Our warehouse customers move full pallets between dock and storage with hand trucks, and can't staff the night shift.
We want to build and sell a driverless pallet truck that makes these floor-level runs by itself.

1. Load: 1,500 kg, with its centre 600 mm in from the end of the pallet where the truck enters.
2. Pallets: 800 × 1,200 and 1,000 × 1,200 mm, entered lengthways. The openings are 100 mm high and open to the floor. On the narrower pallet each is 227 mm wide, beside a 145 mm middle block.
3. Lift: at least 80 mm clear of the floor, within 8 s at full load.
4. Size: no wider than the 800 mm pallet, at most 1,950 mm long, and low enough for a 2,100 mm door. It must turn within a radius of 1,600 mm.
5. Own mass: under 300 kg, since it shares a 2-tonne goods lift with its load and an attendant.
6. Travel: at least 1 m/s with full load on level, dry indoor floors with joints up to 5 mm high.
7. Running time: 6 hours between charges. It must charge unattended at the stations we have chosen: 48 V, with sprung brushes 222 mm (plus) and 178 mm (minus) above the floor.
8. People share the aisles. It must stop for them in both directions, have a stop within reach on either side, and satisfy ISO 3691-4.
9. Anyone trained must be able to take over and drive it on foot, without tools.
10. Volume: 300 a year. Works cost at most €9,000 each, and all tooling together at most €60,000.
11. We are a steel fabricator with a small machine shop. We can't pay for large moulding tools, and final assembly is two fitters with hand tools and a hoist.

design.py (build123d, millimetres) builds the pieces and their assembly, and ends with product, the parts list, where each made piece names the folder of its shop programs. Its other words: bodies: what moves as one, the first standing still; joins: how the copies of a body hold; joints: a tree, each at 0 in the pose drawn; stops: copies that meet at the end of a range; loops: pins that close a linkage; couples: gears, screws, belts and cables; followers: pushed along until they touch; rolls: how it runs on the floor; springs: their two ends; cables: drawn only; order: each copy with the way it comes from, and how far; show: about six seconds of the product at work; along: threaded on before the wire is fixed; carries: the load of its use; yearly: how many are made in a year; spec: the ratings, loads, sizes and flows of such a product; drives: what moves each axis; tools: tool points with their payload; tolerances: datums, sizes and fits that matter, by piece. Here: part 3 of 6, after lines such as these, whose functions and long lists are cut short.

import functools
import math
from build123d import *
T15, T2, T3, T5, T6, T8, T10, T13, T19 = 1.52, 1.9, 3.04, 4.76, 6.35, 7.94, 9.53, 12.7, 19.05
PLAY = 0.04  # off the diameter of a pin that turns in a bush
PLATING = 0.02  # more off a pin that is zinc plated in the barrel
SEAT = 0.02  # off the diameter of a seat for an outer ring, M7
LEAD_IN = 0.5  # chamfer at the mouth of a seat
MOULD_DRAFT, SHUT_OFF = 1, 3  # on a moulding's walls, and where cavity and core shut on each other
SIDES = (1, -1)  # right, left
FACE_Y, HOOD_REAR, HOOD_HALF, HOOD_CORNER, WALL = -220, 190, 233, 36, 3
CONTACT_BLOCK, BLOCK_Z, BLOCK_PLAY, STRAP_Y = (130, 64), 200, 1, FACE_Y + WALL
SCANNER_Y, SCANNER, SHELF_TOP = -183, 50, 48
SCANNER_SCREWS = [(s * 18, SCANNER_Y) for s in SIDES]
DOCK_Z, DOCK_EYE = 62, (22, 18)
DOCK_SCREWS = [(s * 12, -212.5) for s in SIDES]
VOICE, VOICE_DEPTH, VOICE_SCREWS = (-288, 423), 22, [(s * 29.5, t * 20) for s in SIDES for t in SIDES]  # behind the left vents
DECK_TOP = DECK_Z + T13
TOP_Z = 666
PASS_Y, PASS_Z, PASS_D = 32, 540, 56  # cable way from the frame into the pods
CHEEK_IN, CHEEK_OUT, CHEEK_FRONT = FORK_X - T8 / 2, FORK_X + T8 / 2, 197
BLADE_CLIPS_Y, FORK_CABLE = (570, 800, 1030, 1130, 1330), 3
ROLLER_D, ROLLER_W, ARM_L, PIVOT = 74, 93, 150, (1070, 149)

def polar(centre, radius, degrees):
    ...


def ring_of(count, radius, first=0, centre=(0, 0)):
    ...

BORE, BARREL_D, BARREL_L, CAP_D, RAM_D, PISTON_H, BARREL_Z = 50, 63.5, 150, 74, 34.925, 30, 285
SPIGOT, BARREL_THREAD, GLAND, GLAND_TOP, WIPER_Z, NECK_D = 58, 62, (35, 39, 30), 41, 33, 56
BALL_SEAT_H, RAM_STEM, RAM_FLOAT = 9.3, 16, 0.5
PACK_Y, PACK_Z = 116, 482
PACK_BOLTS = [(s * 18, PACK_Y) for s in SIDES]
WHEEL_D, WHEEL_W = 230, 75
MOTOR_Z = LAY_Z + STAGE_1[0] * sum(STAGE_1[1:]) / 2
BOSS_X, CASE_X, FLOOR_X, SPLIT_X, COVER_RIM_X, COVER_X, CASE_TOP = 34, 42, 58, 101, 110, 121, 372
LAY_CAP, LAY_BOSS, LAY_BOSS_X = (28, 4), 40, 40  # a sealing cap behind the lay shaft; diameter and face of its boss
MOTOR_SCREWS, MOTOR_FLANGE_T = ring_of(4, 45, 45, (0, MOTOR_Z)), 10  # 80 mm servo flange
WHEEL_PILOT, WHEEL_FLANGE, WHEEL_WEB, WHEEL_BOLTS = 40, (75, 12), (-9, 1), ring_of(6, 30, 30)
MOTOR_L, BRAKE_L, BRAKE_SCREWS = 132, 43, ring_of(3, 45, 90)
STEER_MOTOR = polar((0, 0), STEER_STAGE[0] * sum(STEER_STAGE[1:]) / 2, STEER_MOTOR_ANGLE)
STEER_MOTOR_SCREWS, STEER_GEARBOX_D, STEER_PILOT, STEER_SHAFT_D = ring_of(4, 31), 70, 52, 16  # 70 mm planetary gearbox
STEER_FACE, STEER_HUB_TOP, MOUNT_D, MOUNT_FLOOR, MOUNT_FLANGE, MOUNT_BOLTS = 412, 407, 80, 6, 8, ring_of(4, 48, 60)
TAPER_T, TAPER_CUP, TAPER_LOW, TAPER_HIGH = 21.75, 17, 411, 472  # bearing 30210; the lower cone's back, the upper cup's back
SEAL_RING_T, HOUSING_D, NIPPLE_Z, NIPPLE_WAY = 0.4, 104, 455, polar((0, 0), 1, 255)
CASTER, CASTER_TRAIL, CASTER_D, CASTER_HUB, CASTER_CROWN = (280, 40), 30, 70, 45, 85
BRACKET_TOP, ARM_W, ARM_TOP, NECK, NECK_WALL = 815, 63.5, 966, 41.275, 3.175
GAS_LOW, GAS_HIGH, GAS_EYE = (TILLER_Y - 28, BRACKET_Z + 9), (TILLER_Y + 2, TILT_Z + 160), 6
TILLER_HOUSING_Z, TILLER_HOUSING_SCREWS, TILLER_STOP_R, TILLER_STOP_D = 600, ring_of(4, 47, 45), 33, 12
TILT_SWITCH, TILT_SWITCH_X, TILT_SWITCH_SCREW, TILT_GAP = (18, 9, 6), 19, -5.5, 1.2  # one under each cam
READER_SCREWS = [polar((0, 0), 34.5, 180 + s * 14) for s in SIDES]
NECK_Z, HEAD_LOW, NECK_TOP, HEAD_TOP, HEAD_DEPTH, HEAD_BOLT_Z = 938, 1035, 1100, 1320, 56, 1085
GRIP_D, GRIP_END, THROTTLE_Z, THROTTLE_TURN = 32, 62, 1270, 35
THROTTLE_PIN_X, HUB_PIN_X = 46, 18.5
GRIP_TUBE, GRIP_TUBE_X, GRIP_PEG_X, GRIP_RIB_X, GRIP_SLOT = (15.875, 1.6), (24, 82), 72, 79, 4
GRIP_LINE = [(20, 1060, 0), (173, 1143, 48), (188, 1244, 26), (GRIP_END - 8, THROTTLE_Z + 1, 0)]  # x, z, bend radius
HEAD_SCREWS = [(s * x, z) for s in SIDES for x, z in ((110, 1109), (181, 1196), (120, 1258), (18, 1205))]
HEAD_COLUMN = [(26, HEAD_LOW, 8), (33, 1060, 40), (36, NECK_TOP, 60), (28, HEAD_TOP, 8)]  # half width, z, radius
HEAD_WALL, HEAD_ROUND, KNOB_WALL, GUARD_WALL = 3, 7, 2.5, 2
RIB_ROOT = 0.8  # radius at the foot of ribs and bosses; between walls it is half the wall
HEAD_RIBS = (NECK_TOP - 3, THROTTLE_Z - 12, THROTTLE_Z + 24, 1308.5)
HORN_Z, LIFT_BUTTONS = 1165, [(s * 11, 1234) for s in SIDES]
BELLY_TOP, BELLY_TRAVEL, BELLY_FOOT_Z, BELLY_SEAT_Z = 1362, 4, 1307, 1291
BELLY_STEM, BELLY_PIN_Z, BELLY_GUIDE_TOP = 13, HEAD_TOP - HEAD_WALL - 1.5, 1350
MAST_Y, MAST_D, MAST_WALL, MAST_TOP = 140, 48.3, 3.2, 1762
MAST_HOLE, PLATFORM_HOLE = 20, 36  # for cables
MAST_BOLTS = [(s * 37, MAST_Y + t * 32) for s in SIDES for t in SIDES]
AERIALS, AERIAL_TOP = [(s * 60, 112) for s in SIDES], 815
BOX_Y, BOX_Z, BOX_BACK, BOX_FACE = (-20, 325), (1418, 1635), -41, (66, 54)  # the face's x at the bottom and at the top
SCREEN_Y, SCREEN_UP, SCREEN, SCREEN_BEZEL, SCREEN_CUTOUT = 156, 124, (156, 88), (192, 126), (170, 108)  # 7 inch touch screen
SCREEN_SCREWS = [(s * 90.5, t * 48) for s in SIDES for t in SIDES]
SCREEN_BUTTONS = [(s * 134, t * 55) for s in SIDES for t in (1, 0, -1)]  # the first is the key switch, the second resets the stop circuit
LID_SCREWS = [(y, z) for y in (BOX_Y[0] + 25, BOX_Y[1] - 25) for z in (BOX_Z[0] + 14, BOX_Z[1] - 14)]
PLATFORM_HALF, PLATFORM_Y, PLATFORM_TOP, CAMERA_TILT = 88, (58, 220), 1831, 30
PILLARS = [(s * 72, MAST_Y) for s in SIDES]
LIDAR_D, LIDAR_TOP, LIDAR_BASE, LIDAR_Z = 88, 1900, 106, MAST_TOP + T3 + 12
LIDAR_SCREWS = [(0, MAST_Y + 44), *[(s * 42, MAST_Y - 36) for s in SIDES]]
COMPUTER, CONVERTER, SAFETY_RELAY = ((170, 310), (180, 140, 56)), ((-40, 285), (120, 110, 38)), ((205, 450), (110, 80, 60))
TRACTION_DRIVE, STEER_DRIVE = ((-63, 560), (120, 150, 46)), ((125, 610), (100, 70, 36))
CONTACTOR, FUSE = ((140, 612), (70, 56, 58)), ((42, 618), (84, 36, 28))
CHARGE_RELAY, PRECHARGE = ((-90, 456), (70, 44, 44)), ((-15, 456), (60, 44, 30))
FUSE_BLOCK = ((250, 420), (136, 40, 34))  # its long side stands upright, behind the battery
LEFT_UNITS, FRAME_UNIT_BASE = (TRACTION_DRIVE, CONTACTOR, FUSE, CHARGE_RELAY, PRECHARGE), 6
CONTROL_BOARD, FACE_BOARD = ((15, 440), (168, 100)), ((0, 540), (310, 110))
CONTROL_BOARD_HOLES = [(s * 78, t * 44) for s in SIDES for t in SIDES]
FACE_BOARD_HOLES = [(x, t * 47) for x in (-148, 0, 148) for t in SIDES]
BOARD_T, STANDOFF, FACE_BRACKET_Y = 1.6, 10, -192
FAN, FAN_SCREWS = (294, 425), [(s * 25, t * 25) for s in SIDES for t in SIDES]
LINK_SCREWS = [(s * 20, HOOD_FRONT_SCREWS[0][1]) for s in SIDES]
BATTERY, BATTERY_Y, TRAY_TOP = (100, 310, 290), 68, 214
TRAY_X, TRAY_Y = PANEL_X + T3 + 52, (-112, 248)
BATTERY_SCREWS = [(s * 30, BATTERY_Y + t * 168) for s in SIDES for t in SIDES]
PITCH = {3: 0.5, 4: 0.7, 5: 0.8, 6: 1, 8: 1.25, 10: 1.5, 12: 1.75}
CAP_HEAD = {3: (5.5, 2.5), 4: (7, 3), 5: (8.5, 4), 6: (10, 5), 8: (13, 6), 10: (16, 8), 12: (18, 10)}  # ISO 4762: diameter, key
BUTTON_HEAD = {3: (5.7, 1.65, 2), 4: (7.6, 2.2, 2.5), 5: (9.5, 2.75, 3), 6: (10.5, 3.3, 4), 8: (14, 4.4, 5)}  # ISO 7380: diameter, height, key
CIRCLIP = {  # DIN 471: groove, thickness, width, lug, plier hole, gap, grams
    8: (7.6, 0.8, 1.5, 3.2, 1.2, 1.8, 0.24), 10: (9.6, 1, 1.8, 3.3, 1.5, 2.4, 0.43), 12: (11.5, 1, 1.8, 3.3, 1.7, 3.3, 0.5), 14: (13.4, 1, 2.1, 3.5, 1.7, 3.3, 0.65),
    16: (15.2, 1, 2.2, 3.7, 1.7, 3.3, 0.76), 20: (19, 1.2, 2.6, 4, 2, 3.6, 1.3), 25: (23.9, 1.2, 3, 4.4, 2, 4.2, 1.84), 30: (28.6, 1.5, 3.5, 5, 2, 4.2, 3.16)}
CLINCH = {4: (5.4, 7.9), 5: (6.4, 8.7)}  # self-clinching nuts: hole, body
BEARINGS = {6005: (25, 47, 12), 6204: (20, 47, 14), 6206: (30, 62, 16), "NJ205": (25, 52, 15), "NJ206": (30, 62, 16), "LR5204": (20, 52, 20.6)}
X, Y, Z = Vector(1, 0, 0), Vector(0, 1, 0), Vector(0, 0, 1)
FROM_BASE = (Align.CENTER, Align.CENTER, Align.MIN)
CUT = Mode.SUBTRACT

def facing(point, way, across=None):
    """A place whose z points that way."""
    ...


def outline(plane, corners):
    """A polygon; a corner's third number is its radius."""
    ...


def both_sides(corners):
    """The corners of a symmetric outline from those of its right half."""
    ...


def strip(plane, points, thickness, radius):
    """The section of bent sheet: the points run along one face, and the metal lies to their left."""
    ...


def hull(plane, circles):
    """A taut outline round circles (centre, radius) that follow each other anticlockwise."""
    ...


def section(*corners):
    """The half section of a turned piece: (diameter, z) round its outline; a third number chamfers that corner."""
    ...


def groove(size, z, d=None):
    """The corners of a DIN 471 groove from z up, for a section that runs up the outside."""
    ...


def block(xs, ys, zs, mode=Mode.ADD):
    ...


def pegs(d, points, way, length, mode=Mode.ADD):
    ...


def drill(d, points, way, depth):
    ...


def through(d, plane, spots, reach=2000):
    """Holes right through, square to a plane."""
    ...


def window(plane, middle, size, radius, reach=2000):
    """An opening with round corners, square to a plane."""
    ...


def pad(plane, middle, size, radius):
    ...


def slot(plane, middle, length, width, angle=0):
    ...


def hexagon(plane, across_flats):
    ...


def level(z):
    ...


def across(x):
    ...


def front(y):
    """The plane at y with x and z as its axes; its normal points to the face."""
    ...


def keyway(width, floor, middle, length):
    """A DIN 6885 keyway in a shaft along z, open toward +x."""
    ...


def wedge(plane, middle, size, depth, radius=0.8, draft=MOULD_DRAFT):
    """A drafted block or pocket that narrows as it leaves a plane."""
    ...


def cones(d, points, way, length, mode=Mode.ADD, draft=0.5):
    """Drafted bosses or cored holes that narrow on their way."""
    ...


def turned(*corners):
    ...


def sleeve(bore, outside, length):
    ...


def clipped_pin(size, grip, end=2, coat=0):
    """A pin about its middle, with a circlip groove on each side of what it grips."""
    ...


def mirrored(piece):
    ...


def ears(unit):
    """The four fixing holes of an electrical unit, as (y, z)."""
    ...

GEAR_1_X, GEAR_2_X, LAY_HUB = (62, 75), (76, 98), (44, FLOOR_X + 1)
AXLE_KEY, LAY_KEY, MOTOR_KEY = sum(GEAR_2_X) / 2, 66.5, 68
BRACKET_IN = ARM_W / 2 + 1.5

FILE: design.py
def make_tiller_neck():
    with BuildPart() as neck:
        extrude(pad(level(NECK_Z), (0, 0), (NECK, NECK), 2 * NECK_WALL), NECK_TOP - NECK_Z)
        window(Plane.XY, (0, 0), (NECK - 2 * NECK_WALL,) * 2, NECK_WALL)
        through(8.5, front(0), [(0, HEAD_BOLT_Z)])
    return neck.part


def make_neck_packer():
    """Welded between the neck and a side of the arm."""
    with BuildPart() as packer:
        extrude(pad(across(-T8 / 2), (0, 0), (28, ARM_TOP - NECK_Z), 2), T8)
    return packer.part


TILT_GRIP, GAS_LOW_GRIP, GAS_HIGH_GRIP = 2 * (BRACKET_IN + T6) + 0.8, GAS_EYE + 1 + 2 * T5 + 0.8, ARM_W + 0.8


def make_tilt_pin():
    return clipped_pin(12, TILT_GRIP, coat=PLATING)


def make_lower_spring_pin():
    return clipped_pin(8, GAS_LOW_GRIP, 1.5, PLATING)


def make_upper_spring_pin():
    return clipped_pin(8, GAS_HIGH_GRIP, 1.5, PLATING)


def make_spring_spacer():
    return sleeve(8.2, 12.7, (ARM_W - GAS_EYE) / 2 - T3 - 0.3)


def grip_loop(d):
    """The right-hand grip of the tiller head."""
    with BuildPart() as loop:
        with BuildLine(front(0)) as line:
            FilletPolyline(*[p[:2] for p in GRIP_LINE], radius=[p[2] for p in GRIP_LINE[1:-1]])
        with BuildSketch(Plane(line.wire() @ 0, x_dir=Vector(0.3, 1, 0).cross(line.wire() % 0), z_dir=line.wire() % 0)):
            Circle(d / 2)
        sweep(path=line.wire())
    return loop.part


def sunk(edges):
    """The edges of a half of the head that lie off its parting face."""
    return [edge for edge in edges if abs((edge @ 0.5).Y) > 0.1]


def head_half(wall=0):
    """The front half of the tiller head as a solid: a column with two closed grips. With a wall, the room inside it."""
    with BuildPart() as grip:
        add(grip_loop(GRIP_D - 2 * wall))
        split(bisect_by=front(0))
        add(wedge(front(0), (GRIP_END + wall - 30, THROTTLE_Z), (60, 60), GRIP_D, draft=-MOULD_DRAFT), mode=CUT)
        if wall:
            fillet(sunk(grip.edges(Select.NEW)), wall / 2)
    with BuildPart() as half:
        column = [(x - wall, min(max(z, HEAD_LOW + wall), HEAD_TOP - wall), r - wall * (r < 20)) for x, z, r in HEAD_COLUMN]
        extrude(outline(front(0), both_sides(column)), HEAD_DEPTH / 2 - wall, taper=MOULD_DRAFT)
        fillet(half.edges().group_by(Axis.Y)[0], HEAD_ROUND - wall)
        add([grip.part, mirrored(grip.part)])
        if not wall:  # a neck guides the belly button's stem up to where it is pushed
            add(wedge(front(0), (0, (HEAD_TOP - 2 + BELLY_GUIDE_TOP) / 2), (BELLY_STEM + 6.6, BELLY_GUIDE_TOP - HEAD_TOP + 2), BELLY_STEM / 2 + 3.3, draft=0.5))
            fillet(sunk(half.edges(Select.NEW)), HEAD_WALL / 2)
    return half.part


def head_opening(low, high, half, deep, radius):
    """Through an end of the head. Its sides lean, since cavity and core shut on them."""
    with BuildPart() as opening:
        extrude(outline(level(low), both_sides([(half, 0), (half - deep * math.tan(math.radians(SHUT_OFF)), -deep, radius)])), high - low)
    return opening.part


def neck_opening():
    """In the head's underside; its round corners seat the neck."""
    return head_opening(HEAD_LOW - 10, HEAD_LOW + 10, NECK / 2 + 1, NECK / 2 + 0.1, 5)


def stem_opening():
    """The belly button's stem slides in it."""
    return head_opening(HEAD_TOP - 6, BELLY_GUIDE_TOP + 6, BELLY_STEM / 2 + 0.9, BELLY_STEM / 2 + 0.7, HEAD_WALL / 2)


@functools.cache
def head_shell():
    """What both halves share: ribs that hold the neck, the sensor unit and the grip tubes, and guide the belly button."""
    deep = HEAD_DEPTH / 2
    with BuildPart() as room:
        add(head_half(HEAD_WALL))
        for middle, size in [*[((0, z), (76, 1.5)) for z in HEAD_RIBS], *[((s * GRIP_RIB_X, THROTTLE_Z), (1.5, 50)) for s in SIDES]]:
            add(wedge(front(0), middle, size, deep, 0.3, -0.5), mode=CUT)
            fillet(sunk(room.edges(Select.NEW)), RIB_ROOT)
    with BuildPart() as shell:
        add(head_half())
        add(room.part, mode=CUT)
        cones(15, [(0, 1 - deep, HEAD_BOLT_Z)], Y, deep - 1 - NECK / 2)
        fillet(shell.edges(Select.NEW), RIB_ROOT)
        add(neck_opening(), mode=CUT)
        for z, wide, depth in zip(HEAD_RIBS, (NECK + 0.6, 30.6, 30.6, BELLY_STEM + 0.6), (NECK / 2 + 0.1, 17.1, 17.1, BELLY_STEM / 2 + 0.3)):
            add(wedge(front(0), (0, z), (wide, 8), depth, draft=0.5), mode=CUT)
        add(stem_opening(), mode=CUT)
        through(GRIP_TUBE[0] + 0.1, across(0), [(0, THROTTLE_Z)], GRIP_TUBE_X[1] + 0.3)
        for side in SIDES:
            cones(4, [(side * GRIP_PEG_X, 1.5 - GRIP_D / 2, THROTTLE_Z)], Y, (GRIP_D - GRIP_TUBE[0]) / 2 + 0.5)  # it keys the tube
            drill(3.4, [(side * 14, 0, BELLY_PIN_Z)], side * X, 20)  # the belly button's pin goes in here
        cones(8.7, [(0, -NECK / 2, HEAD_BOLT_Z)], -Y, 10, CUT)
    return shell.part


def head_bosses(half, d):
    for x, z in HEAD_SCREWS:
        high = (HEAD_DEPTH if abs(x) < GRIP_END else GRIP_D - 2) / 2 - 1
        cones(d, [(x, -high, z)], Y, high)
        fillet(half.edges(Select.NEW), RIB_ROOT)


def head_wells():
    """In the rear half, for the screws' heads."""
    with BuildPart() as wells:
        cones(7.8, [(x, HEAD_DEPTH / 2, z) for x, z in HEAD_SCREWS], -Y, HEAD_DEPTH / 2 - HEAD_WALL)
    return wells.part


def make_head_front():
    with BuildPart() as half:
        add(head_shell())
        head_bosses(half, 7.4)
        for x, z in HEAD_SCREWS:
            cones(2.9, [(x, 0, z)], -Y, (HEAD_DEPTH if abs(x) < GRIP_END else GRIP_D) / 2 - HEAD_WALL, CUT)
        through(22.3, front(0), [(0, HORN_Z)])
        through(12.2, front(0), LIFT_BUTTONS)
        through(7, front(0), [(0, THROTTLE_Z + 12)])  # the charge lamp shows here
    return half.part


def make_head_rear():
    with BuildPart() as half:
        add(head_shell())
        head_bosses(half, 12.4)
        mirror(about=Plane.XZ, mode=Mode.REPLACE)
        add(head_wells(), mode=CUT)
        through(3.8, front(0), HEAD_SCREWS)
    return half.part


THROTTLE_X = (31.3, GRIP_END - 0.8, 88)  # its open side, its outer side, and the tip of its wing


def throttle_body(wall=0):
    inner, outer, tip = THROTTLE_X
    with BuildPart() as body:
        extrude(hull(across(inner), [((0, 0), 22 - wall), ((0, 31), 10 - wall)]), outer - inner - wall, taper=MOULD_DRAFT)
        if wall:
            fillet(body.edges().group_by(Axis.X)[-1], wall / 2)
        cones(18 - 2 * wall * (1 - math.tan(math.radians(5))), [(outer - 2 * wall, 0, 31)], X, tip - outer + wall, draft=5)
        fillet(body.edges().group_by(Axis.X)[-1], 4 - wall)
    return body.part


def throttle_shell():
    """It turns on the grip tube, which lies along x."""
    inner, outer, _ = THROTTLE_X
    with BuildPart() as throttle:
        add(throttle_body())
        add(throttle_body(KNOB_WALL), mode=CUT)
        cones(22, [(outer - 1, 0, 0)], -X, outer - 1 - inner)
        fillet(throttle.edges(Select.NEW), KNOB_WALL / 2)
        cones(GRIP_TUBE[0] + 0.8, [(inner, 0, 0)], X, outer - inner, CUT)
    return throttle.part


def make_throttle():
    with BuildPart() as throttle:
        add(throttle_shell())
        drill(3, [(THROTTLE_PIN_X, 0, -25)], Z, 37)
    return throttle.part


def make_throttle_shaft():
    with BuildPart() as shaft:
        Cylinder(7.938 / 2, 2 * (THROTTLE_PIN_X + 6), rotation=(0, 90, 0))
        through(3, Plane.XY, [(x, 0) for x in (THROTTLE_PIN_X, HUB_PIN_X, -THROTTLE_PIN_X)])
    return shaft.part


def make_grip_tube():
    """It ties a grip to the column, so that the throttle's shaft inside it bears none of the operator's pull. The throttle's pin swings in its two slots."""
    (d, wall), (start, end) = GRIP_TUBE, GRIP_TUBE_X
    with BuildPart() as tube:
        pegs(d, [(start, 0, 0)], X, end - start)
        through(d - 2 * wall, across(0), [(0, 0)])
        through(4.2, front(0), [(GRIP_PEG_X, 0)])
        for side in SIDES:
            block((THROTTLE_PIN_X - GRIP_SLOT / 2, THROTTLE_PIN_X + GRIP_SLOT / 2), (-d, d), (side * d / 4, side * d), CUT)
    return tube.part


def belly_cap(wall=0):
    with BuildPart() as cap:
        extrude(pad(level(HEAD_TOP + BELLY_TRAVEL), (0, 0), (58 - 2 * wall,) * 2, 16 - wall), BELLY_TOP - HEAD_TOP - BELLY_TRAVEL - wall, taper=5)
        fillet(cap.edges().group_by(Axis.Z)[-1], 11 - wall)
    return cap.part


def belly_shell():
    """A hollow stem slides in the head, and a cross pin keeps it in; the ribs land on the head's neck."""
    with BuildPart() as room:
        add(belly_cap(KNOB_WALL))
        add(wedge(level(BELLY_GUIDE_TOP + BELLY_TRAVEL), (0, 0), (70, 1.2), 20, 0.3, -0.5), mode=CUT)
        fillet([e for e in room.edges(Select.NEW) if e.length > 3], RIB_ROOT)
    with BuildPart() as button:
        add(belly_cap())
        add(room.part, mode=CUT)
        add(wedge(level(BELLY_FOOT_Z), (0, 0), (BELLY_STEM,) * 2, BELLY_TOP - BELLY_FOOT_Z - 1, 2, -0.5))
        fillet([e for e in button.edges(Select.NEW) if e.length > 1.3], RIB_ROOT)
        add(wedge(level(BELLY_FOOT_Z), (0, 0), (BELLY_STEM - 4,) * 2, BELLY_TOP - BELLY_FOOT_Z - KNOB_WALL, 2, 0.5), mode=CUT)
        fillet(button.edges(Select.LAST).group_by(Axis.Z)[-1], KNOB_WALL / 2)
    return button.part


def make_belly_button():
    with BuildPart() as button:
        add(belly_shell())
        through(3, across(0), [(0, BELLY_PIN_Z)])
    return button.part

def make_belly_spring():
    return sleeve(10, 12, BELLY_FOOT_Z - BELLY_SEAT_Z)


# ---------------------------------------------------------------- mast, screen box and scanner platform
MAST_CABLE_Z = BOX_Z[0] + 40


def make_mast_pipe():
    with BuildPart() as pipe:
        pegs(MAST_D, [(0, 0, TOP_Z + T10)], Z, MAST_TOP - TOP_Z - T10)
        through(MAST_D - 2 * MAST_WALL, Plane.XY, [(0, 0)])
        drill(MAST_HOLE, [(0, 0, MAST_CABLE_Z)], Y, MAST_D)
    return pipe.part


def make_mast_foot():
    with BuildPart() as foot:
        extrude(pad(level(TOP_Z), (0, MAST_Y), (100, 90), 8), T10)
        through(11, Plane.XY, MAST_BOLTS)
        through(38, Plane.XY, [(0, MAST_Y)])
    return foot.part


BOX_SLANT = Vector(BOX_FACE[1] - BOX_FACE[0], 0, BOX_Z[1] - BOX_Z[0]).normalized()
BOX_FRONT = Plane(Vector(BOX_FACE[0], SCREEN_Y, BOX_Z[0]) + BOX_SLANT * SCREEN_UP, x_dir=Y, z_dir=Y.cross(BOX_SLANT))  # the screen's middle on the box's face
BOX_SECTION = [(BOX_BACK, BOX_Z[0]), (BOX_FACE[0], BOX_Z[0]), (BOX_FACE[1], BOX_Z[1]), (BOX_BACK, BOX_Z[1])]


def make_screen_box():
    with BuildPart() as box:
        extrude(strip(front(BOX_Y[1] - T2), [(BOX_BACK, BOX_Z[0] + 22), *BOX_SECTION, (BOX_BACK, BOX_Z[1] - 22)], T2, T2), BOX_Y[1] - BOX_Y[0] - 2 * T2)
        through(MAST_D + 0.2, Plane.XY, [(0, MAST_Y)])
        window(BOX_FRONT, (0, 0), SCREEN_CUTOUT, 3, 8)
        through(3.4, BOX_FRONT, SCREEN_SCREWS, 8)
        through(22.3, BOX_FRONT, SCREEN_BUTTONS, 8)
        through(CLINCH[4][0], across(BOX_BACK), LID_SCREWS, 8)
    return box.part


def make_box_end():
    with BuildPart() as end:
        extrude(outline(front(T2), [(*corner, 2 * T2) for corner in BOX_SECTION]), T2)
    return end.part


def make_box_lid():
    with BuildPart() as lid:
        extrude(pad(across(BOX_BACK - T15), (sum(BOX_Y) / 2, sum(BOX_Z) / 2), (BOX_Y[1] - BOX_Y[0] - 4, BOX_Z[1] - BOX_Z[0] - 8), 3), T15)
        through(4.5, across(0), LID_SCREWS)
    return lid.part


PLATFORM_KNEE = (MAST_Y - LIDAR_BASE / 2 - 2, MAST_TOP)
CAMERA_PLANE = Plane((0, *polar(PLATFORM_KNEE, 42, 90 + CAMERA_TILT)), x_dir=X, z_dir=(0, *polar((0, 0), 1, 180 + CAMERA_TILT)))
CAMERA_SCREWS = [(s * 47.5, 0) for s in SIDES]
PILLAR_H = 65


def make_platform():
    """Floor, rear wall, and a front that leans forward to tilt the camera down."""
    half = PLATFORM_HALF - T15 - 0.5
    with BuildPart() as tray:
        extrude(strip(across(-half), [polar(PLATFORM_KNEE, 56, 90 + CAMERA_TILT), PLATFORM_KNEE, (PLATFORM_Y[1], MAST_TOP), (PLATFORM_Y[1], PLATFORM_TOP - 2.5 * T15)], T3, T3), 2 * half)
        through(PLATFORM_HOLE, level(MAST_TOP), [(0, MAST_Y)], 8)
        through(5.5, level(MAST_TOP), LIDAR_SCREWS, 8)
        through(CLINCH[4][0], level(MAST_TOP), PILLARS, 8)
        through(4.5, CAMERA_PLANE, CAMERA_SCREWS, 8)
        through(14, CAMERA_PLANE, [(66, 0)], 8)
    return tray.part


def make_lidar_spacer():
    return sleeve(5.5, 9.525, LIDAR_Z - MAST_TOP - T3)


def make_platform_cover():
    top = MAST_TOP + T3 + PILLAR_H + T15
    with BuildPart() as cover:
        extrude(strip(front(PLATFORM_Y[1]), both_sides([(PLATFORM_HALF, MAST_TOP), (PLATFORM_HALF, top)]), T15, T15), PLATFORM_Y[1] - PLATFORM_Y[0])
        through(LIDAR_D + 3, Plane.XY, [(0, MAST_Y)])
        through(4.5, Plane.XY, PILLARS)
    return cover.part


# ---------------------------------------------------------------- circuit boards
def board(size, holes):
    with BuildPart() as piece:
        extrude(pad(Plane.XY, (0, 0), size, 3), BOARD_T)
        through(3.2, Plane.XY, holes)
    return piece.part


def make_face_board():
    return board(FACE_BOARD[1], FACE_BOARD_HOLES)


def make_control_board():
    return board(CONTROL_BOARD[1], CONTROL_BOARD_HOLES)


# ---------------------------------------------------------------- standard parts
@functools.cache
def screw(standard, d, length):
    """The head bears on z = 0, and the shank points down."""
    with BuildPart() as piece:
        if standard == "ISO4762":
            (head, key), high = CAP_HEAD[d], d
            revolve(section((0, 0), (head, 0), (head, high, 0.1 * d), (0, high)), Axis.Z)
        elif standard == "ISO4017":
            extrude(hexagon(Plane.XY, 1.6 * d), 0.7 * d)
        else:
            head, high, key = BUTTON_HEAD[d] if standard == "ISO7380" else (6.6, 2.9, 2)
            with BuildSketch(Plane.XZ):
                with BuildLine():
                    Polyline((0.2 * head, high), (0, high), (0, 0), (head / 2, 0), (head / 2, 0.15 * high))
                    ThreePointArc((head / 2, 0.15 * high), (0.39 * head, 0.62 * high), (0.2 * head, high))
                make_face()
            revolve(axis=Axis.Z)
        revolve(section((0, -length), (d, -length, min(0.12 * d, 0.6)), (d, 0), (0, 0)), Axis.Z)
        if standard != "ISO4017":
            extrude(hexagon(level(high), key), -0.55 * high, mode=CUT)
    return piece.part


LUG_T, LUG_TUBE, LUG_END = 1.7, 5.5, 18


def make_ring_lug():
    """For 6 mm2 and M6; its lead leaves along +x."""
    with BuildPart() as lug:
        pegs(10, [(0, 0, 0)], Z, LUG_T)
        extrude(outline(Plane.XY, [(0, -5), (5, -5), (LUG_END - 6, -1.5), (LUG_END - 6, 1.5), (5, 5), (0, 5)]), LUG_T)
        pegs(LUG_TUBE, [(LUG_END, 0, LUG_TUBE / 2)], -X, 8)
        drill(3.8, [(LUG_END, 0, LUG_TUBE / 2)], -X, 6)
        through(6.4, Plane.XY, [(0, 0)])
    return lug.part


def make_tip_plug():
    with BuildPart() as plug:
        revolve(section((0, -4.5), (12, -4.5, 0.6), (12, 0), (15, 0), (15, 4, 0.4), (0, 4)), Axis.Z)
        extrude(hexagon(level(4), 6), -4, mode=CUT)
    return plug.part


@functools.cache
def clinch_nut(d):
    hole, body = CLINCH[d]
    return turned((d, -0.9), (hole, -0.9), (hole, 0), (body, 0), (body, 2), (d, 2))


def grommet(hole, length=8, wall=2):
    """Its flange lies on z = 0."""
    return turned((hole - 2 * wall, -length), (hole + 0.2, -length, 0.5), (hole + 0.2, 0), (hole + 2 * wall, 0), (hole + 2 * wall, 1), (hole - 2 * wall, 1, 0.5))


def cable_clip(count, length):
    """It sticks on z = 0, over cables that run along y."""
    half = count * (FORK_CABLE + 0.3) / 2
    with BuildPart() as clip:
        extrude(outline(front(length / 2), both_sides([(half + 5.3, 0), (half + 5.3, 1.2), (half + 1.2, 1.2), (half + 1.2, FORK_CABLE + 1.4, 1)])), length)
        block((-half, half), (-length, length), (0, FORK_CABLE + 0.2), CUT)
    return clip.part


@functools.cache
def nut(d, across_flats, high, collar=0):
    """With a collar, it has a nylon insert."""
    with BuildPart() as piece:
        extrude(hexagon(Plane.XY, across_flats), high)
        if collar:
            pegs(0.92 * across_flats, [(0, 0, high)], Z, collar)
        through(d, Plane.XY, [(0, 0)])
    return piece.part


@functools.cache
def circlip(size):
    """DIN 471, as it sits in its groove."""
    floor, thickness, wide, lug, hole, gap, _ = CIRCLIP[size]
    inner, side = floor / 2, gap / 2 + hole
    with BuildPart() as ring:
        with BuildSketch() as flat:
            with Locations((0, 0.2 * wide)):
                Circle(inner + 0.8 * wide)
            with Locations(*[(s * side, -0.6 * inner) for s in SIDES]):
                Rectangle(2 * hole, inner + lug, align=(Align.CENTER, Align.MAX))
            Circle(inner + lug, mode=Mode.INTERSECT)
            Circle(inner, mode=CUT)
            Rectangle(gap, inner + 2 * lug, align=(Align.CENTER, Align.MAX), mode=CUT)
            fillet(flat.vertices(), 0.15 * wide)
            with Locations(*[(s * side, -math.sqrt((inner + lug - hole) ** 2 - side ** 2)) for s in SIDES]):
                Circle(hole / 2, mode=CUT)
        extrude(amount=thickness)
    return ring.part


@functools.cache
def inner_ring(size):
    bore, outside, wide = BEARINGS[size]
    return sleeve(bore, bore + 0.32 * (outside - bore), wide)


@functools.cache
def outer_ring(size):
    """With the balls or rollers, and the shields."""
    bore, outside, wide = BEARINGS[size]
    inside, rim = bore + 0.32 * (outside - bore) + 0.08, outside - 0.3 * (outside - bore)
    return turned((inside, 0.3), (rim, 0.3), (rim, 0), (outside, 0), (outside, wide), (rim, wide), (rim, wide - 0.3), (inside, wide - 0.3))


def make_taper_cup():
    return turned((73.5, 0), (90, 0, 1), (90, TAPER_CUP), (83.2, TAPER_CUP))


def make_taper_cone():
    """With its rollers."""
    return turned((50, TAPER_T - 20), (74.4, TAPER_T - 20), (83.1, TAPER_CUP), (76, TAPER_CUP + 2), (66, TAPER_CUP + 2), (66, TAPER_T), (50, TAPER_T, 1))


def make_seal_ring():
    """Clamped on the back of a cone; its lip runs on the cup's face."""
    back, lip = TAPER_T + SEAL_RING_T, TAPER_CUP + 0.05
    return turned((50.1, TAPER_T), (85, TAPER_T), (86, lip), (86.8, lip), (85.8, back), (50.1, back))


def make_grease_nipple():
    with BuildPart() as nipple:
        revolve(section((0, -5.5), (6, -5.5, 0.5), (6, 3), (4.8, 5), (4.8, 6), (6.5, 7.5), (6.5, 8.5), (3, 10.5), (0, 10.5)), Axis.Z)
        extrude(hexagon(Plane.XY, 7), 3)
    return nipple.part


def make_ball_washer():
    """DIN 6319 C for M16."""
    with BuildPart() as washer:
        with BuildSketch(Plane.XZ):
            with BuildLine():
                Polyline((8.5, 5.5), (8.5, 0), (15, 0), (15, 1.3))
                RadiusArc((15, 1.3), (8.5, 5.5), -22)
            make_face()
        revolve(axis=Axis.Z)
    return washer.part


def make_ball_seat():
    """DIN 6319 D for M16, as it lies on the ball washer."""
    return turned((26, 3.11), (30, 3.11), (30, BALL_SEAT_H), (19, BALL_SEAT_H), (19, 5.13))


def make_shaft_nut():
    with BuildPart() as piece:
        revolve(section((50, 0), (61, 0), (70, 2.5), (70, 11, 0.5), (50, 11)), Axis.Z)
        with PolarLocations(35, 4):
            Box(5, 6, 30, mode=CUT)
    return piece.part


@functools.cache
def wrapped_bush(bore, outside, length):
    return turned((bore, 0), (outside, 0, 0.4), (outside, length, 0.4), (bore, length))


@functools.cache
def flanged_bush(bore, outside, length, flange):
    """The flange lies on z = 0."""
    wall = (outside - bore) / 2
    return turned((bore, wall - length), (outside, wall - length, 0.4), (outside, 0), (flange, 0), (flange, wall), (bore, wall))


@functools.cache
def dowel(d, length):
    return turned((0, 0), (d, 0, 0.1 * d), (d, length, 0.1 * d), (0, length))


@functools.cache
def spring_pin(d, length):
    """ISO 8752, from z = 0 down."""
    with BuildPart() as pin:
        pegs(d, [(0, 0, 0)], -Z, length)
        chamfer(pin.edges().filter_by(GeomType.CIRCLE), 0.2 * d, 0.1 * d)
        through(0.6 * d, Plane.XY, [(0, 0)])
        block((-0.06 * d, 0.06 * d), (-d, 0), (-length, 0), CUT)
    return pin.part


@functools.cache
def key(wide, high, length):
    """DIN 6885 A, along x; it lies on z = 0."""
    with BuildPart() as piece:
        extrude(slot(Plane.XY, (0, 0), length, wide), high)
        chamfer(piece.edges().group_by(Axis.Z)[0] + piece.edges().group_by(Axis.Z)[-1], 0.3)
    return piece.part


@functools.cache
def standoff(d, across_flats, length):
    """The stud points down."""
    pitch = PITCH[d]
    with BuildPart() as piece:
        revolve(section((0, 0), (1.18 * across_flats, 0, 0.08 * across_flats), (1.18 * across_flats, length, 0.08 * across_flats), (d, length), (d, length - 6), (0, length - 6)), Axis.Z)
        extrude(hexagon(Plane.XY.rotated((0, 0, 30)), across_flats), length, mode=Mode.INTERSECT)
        revolve(section((0, -6), (d, -6, 0.6 * pitch), (d, -1.5 * pitch), (d - 1.3 * pitch, -1.5 * pitch), (d - 1.3 * pitch, 0), (0, 0)), Axis.Z)
    return piece.part


def make_sealing_cap():
    """A cup whose floor faces outward."""
    d, long = LAY_CAP
    return turned((0, 0), (d, 0), (d, long, 0.4), (d - 3, long), (d - 3, 1.5), (0, 1.5))


def make_shaft_seal():
    return turned((38, 0), (52, 0, 0.6), (52, 7, 0.6), (47.5, 7), (47.5, 2), (39.5, 2), (39.5, 6.6), (36.6, 6.6), (35, 5), (38, 2))


def make_base_ring():
    with BuildPart() as ring:
        Torus((SPIGOT + 2.5) / 2, 2.5 / 2)
    return ring.part


def make_piston_seal():
    """A U-cup whose lips face the oil below; the outer lip is drawn as it stands free."""
    root = BORE - 10
    return turned((root, 0), (root + 2.5, 0), (root + 4, 3.5), (root + 6, 3.5), (root + 8, 0), (BORE + 1.4, 0), (BORE + 1.4, 1.5), (BORE, 4.5), (BORE - 0.4, 7), (root, 7))


def make_wear_strip():
    with BuildPart() as ring:
        add(sleeve(BORE - 3, BORE - PLAY, 9.7))
        block((0, BORE), (-1, 1), (0, 10), CUT)
    return ring.part


def make_oil_plug():
    with BuildPart() as plug:
        revolve(section((0, -8), (10, -8, 0.6), (10, 0), (14, 0), (14, 3, 0.4), (0, 3)), Axis.Z)
        extrude(hexagon(level(3), 5), -5, mode=CUT)
    return plug.part


ELBOW = (16, 22)  # from the port's face to the bend, and from the bend to the hose


def make_elbow():
    """It screws into a port at z = 0, and takes the hose at +x."""
    with BuildPart() as elbow:
        extrude(hexagon(Plane.XY, 19), 6)
        pegs(14, [(0, 0, -12)], Z, 12)
        pegs(16, [(0, 0, 6)], Z, ELBOW[0] + 3)
        pegs(14, [(0, 0, ELBOW[0])], X, ELBOW[1])
        drill(6, [(0, 0, -12)], Z, ELBOW[0] + 17)
        drill(6, [(0, 0, ELBOW[0])], X, ELBOW[1])
    return elbow.part


# ---------------------------------------------------------------- bought drives and wheels
MOTOR_FLANGE, MOTOR_BACK = 80, CASE_X - MOTOR_L
MOTOR_PLUGS = [(-62, -50, MOTOR_Z + 12), (10, 48, MOTOR_Z + 12)]  # power, encoder: angled sockets on its sides
BRAKE_PLUG, BRAKE_HUB = (MOTOR_BACK - 25, 55, MOTOR_Z), 20


def make_traction_motor():
    """Like the gearbox's shafts: z is the product's x, and x is up. The encoder sits inside its rear end."""
    with BuildPart() as motor:
        extrude(pad(level(CASE_X), (0, 0), (MOTOR_FLANGE,) * 2, 6), -MOTOR_FLANGE_T)
        extrude(pad(level(CASE_X), (0, 0), (MOTOR_FLANGE,) * 2, 18), -MOTOR_L)
        pegs(70 - PLAY, [(0, 0, CASE_X)], Z, 3)
        pegs(103, [(0, 0, MOTOR_BACK)], Z, 12)  # end shield for the brake
        for d, (x, y, z) in zip((13, 9), MOTOR_PLUGS):
            pegs(d - 1, [(0, 0, x)], Vector(0, -y).normalized(), abs(y))
            pegs(d, [(-d / 2, -y, x)], X, z - MOTOR_Z + d / 2)
        through(6.6, Plane.XY, ring_of(4, 45, 45))
        drill(11.5, [(*spot, CASE_X - MOTOR_FLANGE_T) for spot in ring_of(4, 45, 45)], -Z, MOTOR_L)  # flutes for its screws
        drill(5, [(*spot, MOTOR_BACK) for spot in BRAKE_SCREWS], Z, 10)
        through(17 + PLAY, Plane.XY, [(0, 0)])
        drill(46, [(0, 0, MOTOR_BACK + 30)], Z, MOTOR_L - 45)
    return motor.part


def make_traction_rotor():
    pinion = GEAR_1_X[0] - 2
    with BuildPart() as rotor:
        revolve(section((0, MOTOR_BACK - BRAKE_HUB - 2), (14, MOTOR_BACK - BRAKE_HUB - 2, 0.5), (14, MOTOR_BACK), (17, MOTOR_BACK), (17, MOTOR_BACK + 30.1), (45, MOTOR_BACK + 30.1), (45, CASE_X - 15.1), (17, CASE_X - 15.1),
                        (17, pinion), (12, pinion), *groove(12, pinion + 16), (12, pinion + 19.5, 0.5), (0, pinion + 19.5)), Axis.Z)
        keyway(4, 3.5, MOTOR_KEY, 14)
        keyway(5, 4, MOTOR_BACK - BRAKE_HUB / 2, 16)
    return rotor.part


def make_brake_body():
    """It bolts to the motor at z = 0."""
    with BuildPart() as brake:
        pegs(103, [(0, 0, 7)], Z, BRAKE_L - 7)
        pegs(9, [(*spot, 0) for spot in BRAKE_SCREWS], Z, 7)
        pegs(9, [(0, 0, MOTOR_BACK - BRAKE_PLUG[0])], -Y, BRAKE_PLUG[1])
        pegs(8, [(0, 0, 20)], Y, 80)  # the hand release lever
        pegs(16, [(0, 80, 20)], Y, 16)
        through(5.3, Plane.XY, BRAKE_SCREWS)
        through(32, Plane.XY, [(0, 0)])
    return brake.part


def make_brake_disc():
    with BuildPart() as disc:
        revolve(section((14, 0.05), (77, 0.05), (77, 6.95), (30, 6.95), (30, BRAKE_HUB), (14, BRAKE_HUB)), Axis.Z)
        block((0, 9.3), (-2.5, 2.5), (0, BRAKE_HUB), CUT)
    return disc.part


STEER_GEARBOX_L, STEER_MOTOR_L, STEER_KEY_Z = 68, 100, CASE_TOP + 21
STEER_PLUGS = [(STEER_MOTOR[0] + x, STEER_MOTOR[1] + 36, STEER_FACE + STEER_GEARBOX_L + STEER_MOTOR_L - 16) for x in (-12, 8)]  # power, encoder


def make_steering_motor():
    with BuildPart() as motor:
        pegs(STEER_PILOT, [(0, 0, STEER_FACE)], -Z, 3)
        pegs(STEER_GEARBOX_D, [(0, 0, STEER_FACE)], Z, STEER_GEARBOX_L)
        extrude(pad(level(STEER_FACE + STEER_GEARBOX_L), (0, 0), (60, 60), 8), STEER_MOTOR_L)
        pegs(11, [(x - STEER_MOTOR[0], 0, z) for x, _, z in STEER_PLUGS], Y, 36)
        drill(5, [(*spot, STEER_FACE) for spot in STEER_MOTOR_SCREWS], Z, 10)
        drill(25 + PLAY, [(0, 0, STEER_FACE - 3)], Z, 40.1)
    return motor.part


def make_steering_shaft():
    with BuildPart() as shaft:
        revolve(section((0, CASE_TOP - 2.5), (STEER_SHAFT_D, CASE_TOP - 2.5, 0.5), *groove(STEER_SHAFT_D, CASE_TOP - 0.1), (STEER_SHAFT_D, STEER_HUB_TOP), (25, STEER_HUB_TOP), (25, STEER_FACE + 37), (0, STEER_FACE + 37)), Axis.Z)
        keyway(5, 5, STEER_KEY_Z, 25)
    return shaft.part


def make_drive_wheel():
    half, rim, (outer, inner) = WHEEL_W / 2, WHEEL_D - 40, WHEEL_WEB
    with BuildPart() as wheel:
        revolve(section((WHEEL_PILOT, outer), (rim - 16, outer), (rim - 12, -half), (rim, -half), (rim, half), (rim - 12, half), (rim - 16, inner), (WHEEL_PILOT, inner, LEAD_IN)), Axis.Z)
        through(9, Plane.XY, WHEEL_BOLTS)
    return wheel.part


def tread(inside, outside, wide, edge):
    with BuildPart() as tyre:
        Cylinder(outside / 2, wide)
        fillet(tyre.edges().filter_by(GeomType.CIRCLE), edge)
        Cylinder(inside / 2, wide, mode=CUT)
    return tyre.part


def make_roller_core():
    half, seat, wide = ROLLER_W / 2, BEARINGS[6204][1] - SEAT, BEARINGS[6204][2]
    return turned((seat, -half), (56, -half), (56, half), (seat, half), (seat, half - wide), (42, half - wide), (42, wide - half), (seat, wide - half))


def make_caster_wheel():
    """The centre, with its two bearings."""
    right = [(12, CASTER_HUB / 2), (17, CASTER_HUB / 2), (17, 21.5), (38, 21.5), (38, 2.4), (48, 2.4), (48, 20), (56, 20)]
    return turned(*right, *[(d, -z) for d, z in right[::-1]])


GAS_L, GAS_STROKE, GAS_TUBE = 185, 60, 106  # extended; the stroke; from the eye to the tube's mouth


def gas_eye():
    pegs(14, [(0, -GAS_EYE / 2, 0)], Y, GAS_EYE)
    block((-4.5, 4.5), (-GAS_EYE / 2, GAS_EYE / 2), (0, 17))
    through(8.1, front(0), [(0, 0)])


def make_gas_tube():
    """From its eye, along z."""
    with BuildPart() as tube:
        gas_eye()
        revolve(section((0, 16), (15, 16, 2), (15, GAS_TUBE, 1), (6.1, GAS_TUBE), (6.1, 22), (0, 22)), Axis.Z)
    return tube.part


def make_gas_rod():
    with BuildPart() as rod:
        gas_eye()
        pegs(6, [(0, 0, 16)], Z, GAS_L - GAS_STROKE - 16 - 23)
    return rod.part


PACK_HALF, PACK_TOP = 30, 530
PACK_PORT = (10, PACK_Y + 43, 466)
PACK_PLUGS = [(-70, PACK_Y + 10, 528), (-96, PACK_Y - 10, 528), (0, PACK_Y - 24, 556), (0, PACK_Y + 31, 564)]  # plus, minus, valve and relay, pressure switch


def make_power_pack():
    """Motor with its relay at the left, valve block in the middle, tank at the right."""
    with BuildPart() as pack:
        block((-PACK_HALF, PACK_HALF), (PACK_Y - 43, PACK_Y + 43), (DECK_TOP, PACK_TOP))
        pegs(80, [(0, PACK_Y, PACK_Z)], -X, 155)
        pegs(90, [(PACK_HALF, PACK_Y, PACK_Z)], X, 120)
        pegs(18, [(135, PACK_Y, PACK_Z)], Z, 54)  # breather
        pegs(36, [(0, PACK_Y, PACK_TOP)], Z, 42)  # lowering valve
        pegs(14, [(0, PACK_Y, PACK_TOP)], Z, 48)  # its knob lowers the load by hand
        pegs(12, PACK_PLUGS[:2], -Z, 16)
        pegs(9, PACK_PLUGS[2:3], Y, 10)
        pegs(20, PACK_PLUGS[3:], -Z, PACK_PLUGS[3][2] - PACK_TOP)
        drill(8, [(*spot, DECK_TOP) for spot in PACK_BOLTS], Z, 16)
        drill(14, [PACK_PORT], -Y, 14)
    return pack.part


# ---------------------------------------------------------------- bought electrical gear
PLUG_H = 6


def plug_grid(columns, rows, pitch=24):
    return [((i - (columns - 1) / 2) * pitch, ((rows - 1) / 2 - j) * pitch) for j in range(rows) for i in range(columns)]


PLUGS = {  # on each lid, from its middle: along y, and up
    COMPUTER: dict(zip("supply bus scanner dock tip lidar camera screen aerial1 aerial2 radio".split(), plug_grid(4, 3))),
    CONVERTER: dict(zip("battery computer key relay".split(), plug_grid(2, 2, 36))),
    SAFETY_RELAY: dict(zip("board scanner contactor precharge bus stop1 traction steering supply stop2 mode reset tip1 tip2 speed".split(), plug_grid(4, 4, 20))),
    TRACTION_DRIVE: {"plus": (40, 56), "minus": (40, -56), "pump": (18, -56), "steering": (40, 34), "motor": (0, 0), "encoder": (-22, 0), "bus": (40, -24), "stop": (40, 8), "speed": (18, -24)},
    STEER_DRIVE: dict(zip("motor encoder traction supply bus stop".split(), plug_grid(3, 2))),
    CONTACTOR: {"fuse": (-14, 18), "drive": (14, 18), "pump": (-14, -14), "coil": (14, -14), "precharge": (0, 2)},
    FUSE: {"battery": (-20, 0), "contactor": (20, 0)},
    FUSE_BLOCK: dict(zip("converter dock plus socket minus".split(), plug_grid(5, 1, 20))),
    CHARGE_RELAY: dict(zip("plus battery minus coil".split(), plug_grid(2, 2, 22))),
    PRECHARGE: dict(zip("coil contactor".split(), plug_grid(2, 1, 20))),
}


def housed(unit):
    """A unit on its base plate, with sockets in its lid. Those inside the frame have tapped ears, and are screwed from outside."""
    (y, z), (long, high, deep) = unit
    base, hole = (FRAME_UNIT_BASE, 4) if unit in (*LEFT_UNITS, STEER_DRIVE) else (3, 4.5)
    with BuildPart() as piece:
        extrude(pad(Plane.XY, (0, 0), (long, high), 3), base)
        extrude(pad(level(base), (0, 0), (long - 24, high), 3), deep - base)
        through(hole, Plane.XY, [(u - y, v - z) for u, v in ears(unit)])
        pegs(12, [(*spot, deep) for spot in PLUGS[unit].values()], Z, PLUG_H)
    return piece.part


BATTERY_PLUGS = [(x - TRAY_X, y, TRAY_TOP + BATTERY[2] + PLUG_H) for x, y in ((0, 165), (0, PASS_Y - 14), (30, 205))]  # plus, and minus for the drives and for the fuse block


def make_battery():
    with BuildPart() as battery:
        extrude(pad(level(TRAY_TOP), (0, BATTERY_Y), BATTERY[:2], 4), BATTERY[2])
        extrude(pad(level(TRAY_TOP), (0, BATTERY_Y), (BATTERY[0] - 16, BATTERY[1] + 42), 4), 3)
        through(5.5, Plane.XY, BATTERY_SCREWS)
        pegs(12, [(x + TRAY_X, y, z) for x, y, z in BATTERY_PLUGS], -Z, PLUG_H)
    return battery.part


def make_fan():
    with BuildPart() as fan:
        extrude(pad(Plane.XY, (0, 0), (60, 60), 4), 25)
        through(57, Plane.XY, [(0, 0)])
        through(4.3, Plane.XY, FAN_SCREWS)
        pegs(31, [(0, 0, 0)], Z, 3)
        with PolarLocations(21, 3):
            Box(17, 3, 3, align=FROM_BASE)
        pegs(3, [(0, 0, 3)], Z, 15)
    return fan.part


def make_fan_rotor():
    with BuildPart() as rotor:
        pegs(31, [(0, 0, 3.1)], Z, 20)
        with Locations(*[Rot(0, 0, 360 * k / 7) * Pos(20.5, 0, 13.5) * Rot(50, 0, 0) for k in range(7)]):
            Box(13, 16, 1)
        drill(3 + PLAY, [(0, 0, 3)], Z, 15.1)
    return rotor.part


def make_voice_module():
    """Its back lies on z = 0; its speaker plays through the pod's vents."""
    with BuildPart() as module:
        extrude(pad(Plane.XY, (0, 0), (68, 50), 4), VOICE_DEPTH)
        drill(3, [(*spot, 0) for spot in VOICE_SCREWS], Z, 7)
        drill(36, [(0, 0, VOICE_DEPTH)], -Z, 3)
    return module.part


LINK_Y, LINK_HALF = STRAP_Y + T6, 28


def make_charger_link():
    low = LINK_SCREWS[0][1]
    with BuildPart() as link:
        block((-LINK_HALF, LINK_HALF), (LINK_Y, LINK_Y + 3.5), (low - 9, BLOCK_Z))
        extrude(pad(front(LINK_Y), (0, BLOCK_Z), (2 * LINK_HALF, 44), 4), -22)
        through(4.5, front(0), LINK_SCREWS)
    return link.part


def make_scanner():
    with BuildPart() as scanner:
        extrude(pad(level(SHELF_TOP), (0, SCANNER_Y), (SCANNER, SCANNER), 3), 42)
        revolve(section((0, SHELF_TOP + 42), (46, SHELF_TOP + 42), (40, SHELF_TOP + 74, 1.5), (0, SHELF_TOP + 74)).moved(Location((0, SCANNER_Y, 0))), Axis((0, SCANNER_Y, 0), Z))
        drill(3, [(*spot, SHELF_TOP) for spot in SCANNER_SCREWS], Z, 7)
    return scanner.part


def make_docking_sensor():
    with BuildPart() as sensor:
        block((-17, 17), (FACE_Y + T3, SCANNER_Y - SCANNER / 2 - 0.3), (SHELF_TOP, DOCK_Z + 12))
        extrude(pad(front(FACE_Y + T3), (0, DOCK_Z), DOCK_EYE, 2), T3)
        drill(8, [(0, FACE_Y, DOCK_Z)], Y, 1)
        drill(3, [(*spot, SHELF_TOP) for spot in DOCK_SCREWS], Z, 7)
    return sensor.part


SENSOR_L, SWITCH_OUT = 45, CHEEK_IN - 2


@functools.cache
def barrel_sensor():
    """M12 x 1 all along; its face is z = 0."""
    return turned((0, -SENSOR_L), (12, -SENSOR_L, 0.6), (12, 0, 0.6), (8, 0), (8, -0.5), (0, -0.5))


def make_lift_switch():
    return turned((0, -SENSOR_L), (12, -SENSOR_L, 0.6), (12, 0, 0.6), (0, 0))


def make_tilt_switch():
    """It senses upward, at its +x end."""
    with BuildPart() as switch:
        Box(*TILT_SWITCH, align=FROM_BASE)
        through(3.2, Plane.XY, [(TILT_SWITCH_SCREW, 0)])
    return switch.part


READER_Z = TILLER_HOUSING_Z - 14


def make_angle_reader():
    with BuildPart() as reader:
        block((-42, -26), (-12.5, 12.5), (READER_Z, TILLER_HOUSING_Z))
        through(3.2, Plane.XY, READER_SCREWS)
    return reader.part


PLUNGER_TRAVEL = 6


def make_belly_plunger():
    """Of the belly switch. The button's cross pin meets it after 0.5, and presses it in."""
    collar, tip = BELLY_SEAT_Z - THROTTLE_Z - 2, BELLY_PIN_Z - 2 - THROTTLE_Z
    return turned((0, collar - 2), (6, collar - 2), (6, collar), (4, collar), (4, tip, 0.5), (0, tip))


def make_throttle_unit():
    """About the throttle's shaft. It holds the return spring, and a pocket in its top seats the belly button's spring."""
    seat = BELLY_SEAT_Z - THROTTLE_Z
    with BuildPart() as unit:
        block((-15, 15), (-17, 17), (-17, BELLY_FOOT_Z - BELLY_TRAVEL - 0.7 - THROTTLE_Z))
        drill(13, [(0, 0, seat)], Z, 20)
        drill(4.1, [(0, 0, seat)], -Z, 2)
        drill(6.1, [(0, 0, seat - 2)], -Z, 2 + PLUNGER_TRAVEL)
        pegs(6.6, [(0, -17, 12)], -Y, HEAD_DEPTH / 2 - 17)  # charge lamp
        through(12.1, across(0), [(0, 0)])
        extrude(throttle_sector(THROTTLE_TURN + 15, 13), 5.1, both=True, mode=CUT)
    return unit.part


def throttle_sector(half, radius):
    return outline(across(0), [(0, 0), *[polar((0, 0), radius, f * half - 90) for f in (-1, -0.5, 0, 0.5, 1)]])


def make_throttle_hub():
    with BuildPart() as hub:
        pegs(12, [(-15, 0, 0)], X, HUB_PIN_X + 19)
        extrude(throttle_sector(15, 11), 5, both=True)
        through(8.05, across(0), [(0, 0)])
        through(3, Plane.XY, [(HUB_PIN_X, 0)])
    return hub.part


BUTTONS = {22: (25, 2.2, 17, 30), 12: (14, 1.5, 9, 18)}  # head, its height, button, depth


@functools.cache
def push_button(d):
    head, high, button, deep = BUTTONS[d]
    return turned((0, -deep), (d - 2, -deep), (d - 2, -0.55 * deep), (d, -0.55 * deep), (d, 0), (head, 0), (head, high, 0.8), (button + 0.6, high), (button + 0.6, high - 0.6), (button, high - 0.6), (button, high + 0.3), (0, high + 0.3))


def make_key_switch():
    with BuildPart() as switch:
        revolve(section((0, -30), (20, -30), (20, -16), (22, -16), (22, 0), (29, 0), (29, 9, 2), (19, 9), (19, 11, 0.6), (0, 11)), Axis.Z)
        block((-1, 1), (-4, 4), (11, 20))
        extrude(pad(across(-1), (0, 30), (22, 22), 8), 2)
    return switch.part


STOP_DEPTH, STOP_TRAVEL = 28, 4


def make_stop_body():
    return turned((0, -STOP_DEPTH), (15, -STOP_DEPTH), (15, -12), (16, -12), (16, 0), (20, 0), (20, 5, 1), (13.2, 5), (13.2, -5), (0, -5))


def make_stop_head():
    with BuildPart() as head:
        revolve(section((0, STOP_TRAVEL - 5), (13.1, STOP_TRAVEL - 5), (13.1, 13), (30, 13, 1), (30, 27), (0, 27)), Axis.Z)
        fillet(head.edges().group_by(Axis.Z)[-1], 7)
    return head.part


SOCKET_DEPTH = 36


def make_charge_socket():
    """With its cap on."""
    return turned((0, -SOCKET_DEPTH), (22, -SOCKET_DEPTH), (22, -14), (25, -14), (25, 0), (34, 0), (34, 2), (30, 2), (30, 8, 1.5), (0, 8))


ISOLATOR_DEPTH = 40


def make_isolator():
    """With its handle in the on position; its two studs point down"""
    with BuildPart() as switch:
        revolve(section((0, -ISOLATOR_DEPTH + 8), (24, -ISOLATOR_DEPTH + 8), (24, -14), (25, -14), (25, 0), (36, 0), (36, 5, 1.5), (0, 5)), Axis.Z)
        pegs(6, [(0, s * 9, -ISOLATOR_DEPTH) for s in SIDES], Z, 9)
        extrude(slot(level(5), (0, 0), 34, 10, 90), 14)
    return switch.part


PUCK_STUD, AERIAL_STUD = 10, 17


def make_radio_puck():
    with BuildPart() as puck:
        revolve(section((0, -PUCK_STUD), (12, -PUCK_STUD, 0.6), (12, 0), (48, 0), (46, 15), (0, 15)), Axis.Z)
        fillet(puck.edges().group_by(Axis.Z)[-1], 5)
    return puck.part


STOP_SOCKET_ENDS = (-15, 14)

def make_stop_socket():
    """The stop button's lead plugs into its +z end."""
    back, mouth = STOP_SOCKET_ENDS
    return turned((0, back), (12, back, 0.6), (12, 0), (17, 0), (17, 4, 0.6), (12, 4), (12, mouth, 0.6), (0, mouth))


COUPLER_PLUG = (0, -16, 7)


def make_aerial_coupler():
    with BuildPart() as coupler:
        revolve(section((0, -AERIAL_STUD), (12, -AERIAL_STUD, 0.6), (12, 0), (16, 0), (16, 13, 1), (0, 13)), Axis.Z)
        pegs(9, [COUPLER_PLUG], Y, 12)
    return coupler.part


def make_aerial():
    high = AERIAL_TOP - TOP_Z
    return turned((0, -AERIAL_STUD), (12, -AERIAL_STUD, 0.6), (12, 0), (17, 0), (17, 12, 1), (11, 12), (11, 48), (9, 52), (7.5, high, 1.5), (0, high))


SCREEN_DEPTH, BEZEL_T = 28, 6


def make_screen():
    with BuildPart() as screen:
        extrude(pad(Plane.XY, (0, 0), SCREEN_BEZEL, 5), BEZEL_T)
        extrude(pad(Plane.XY, (0, 0), [v - 1 for v in SCREEN_CUTOUT], 3), -SCREEN_DEPTH)
        window(level(BEZEL_T), (0, 0), SCREEN, 1, 1.5)
        drill(3, [(*spot, 0) for spot in SCREEN_SCREWS], Z, 5)
    return screen.part


def make_screen_glass():
    with BuildPart() as glass:
        extrude(pad(level(BEZEL_T - 1.5), (0, 0), SCREEN, 1), 1.2)
    return glass.part


LIDAR_WINDOW = 1834


def make_lidar():
    with BuildPart() as lidar:
        extrude(pad(level(LIDAR_Z), (0, MAST_Y), (LIDAR_BASE,) * 2, 8), 12)
        pegs(LIDAR_D, [(0, MAST_Y, LIDAR_Z)], Z, LIDAR_WINDOW - LIDAR_Z)
        drill(5, [(*spot, LIDAR_Z) for spot in LIDAR_SCREWS], Z, 11.5)
    return lidar.part


def make_lidar_window():
    return turned((0, LIDAR_WINDOW), (LIDAR_D, LIDAR_WINDOW), (LIDAR_D, LIDAR_TOP, 2), (0, LIDAR_TOP))


def make_depth_camera():
    with BuildPart() as camera:
        extrude(slot(Plane.XY, (0, 0), 124, 29), 26)
        block((56, 72), (-6, 6), (0, 12))  # angled plug
        drill(4, [(*spot, 0) for spot in CAMERA_SCREWS], Z, 7)
        drill(11, [(x, 0, 26) for x in (-47, -10, 15, 47)], -Z, 1)
    return camera.part


# ---------------------------------------------------------------- where the copies lie; of a pair, the right one comes first
def about(middle, spots):
    return [(middle[0] + u, middle[1] + v) for u, v in spots]


def upright(spots, z, way=Z):
    return [facing((x, y, z), way) for x, y in spots]


def sideways(spots, x, way=X):
    return [facing((x, y, z), way) for y, z in spots]


def forward(spots, y, way=-Y):
    return [facing((x, y, z), way) for x, z in spots]


def laid(frame, spots, z=0):
    return [frame * Pos(u, v, z) for u, v in spots]


def both_ends(frames, distance, inward=False):
    """Two places on each frame's z axis, that face away from its middle or toward it."""
    return [frame * Rot(0, turn, 0) * Pos(0, 0, distance) * Rot(0, 180 * inward, 0) for frame in frames for turn in (0, 180)]
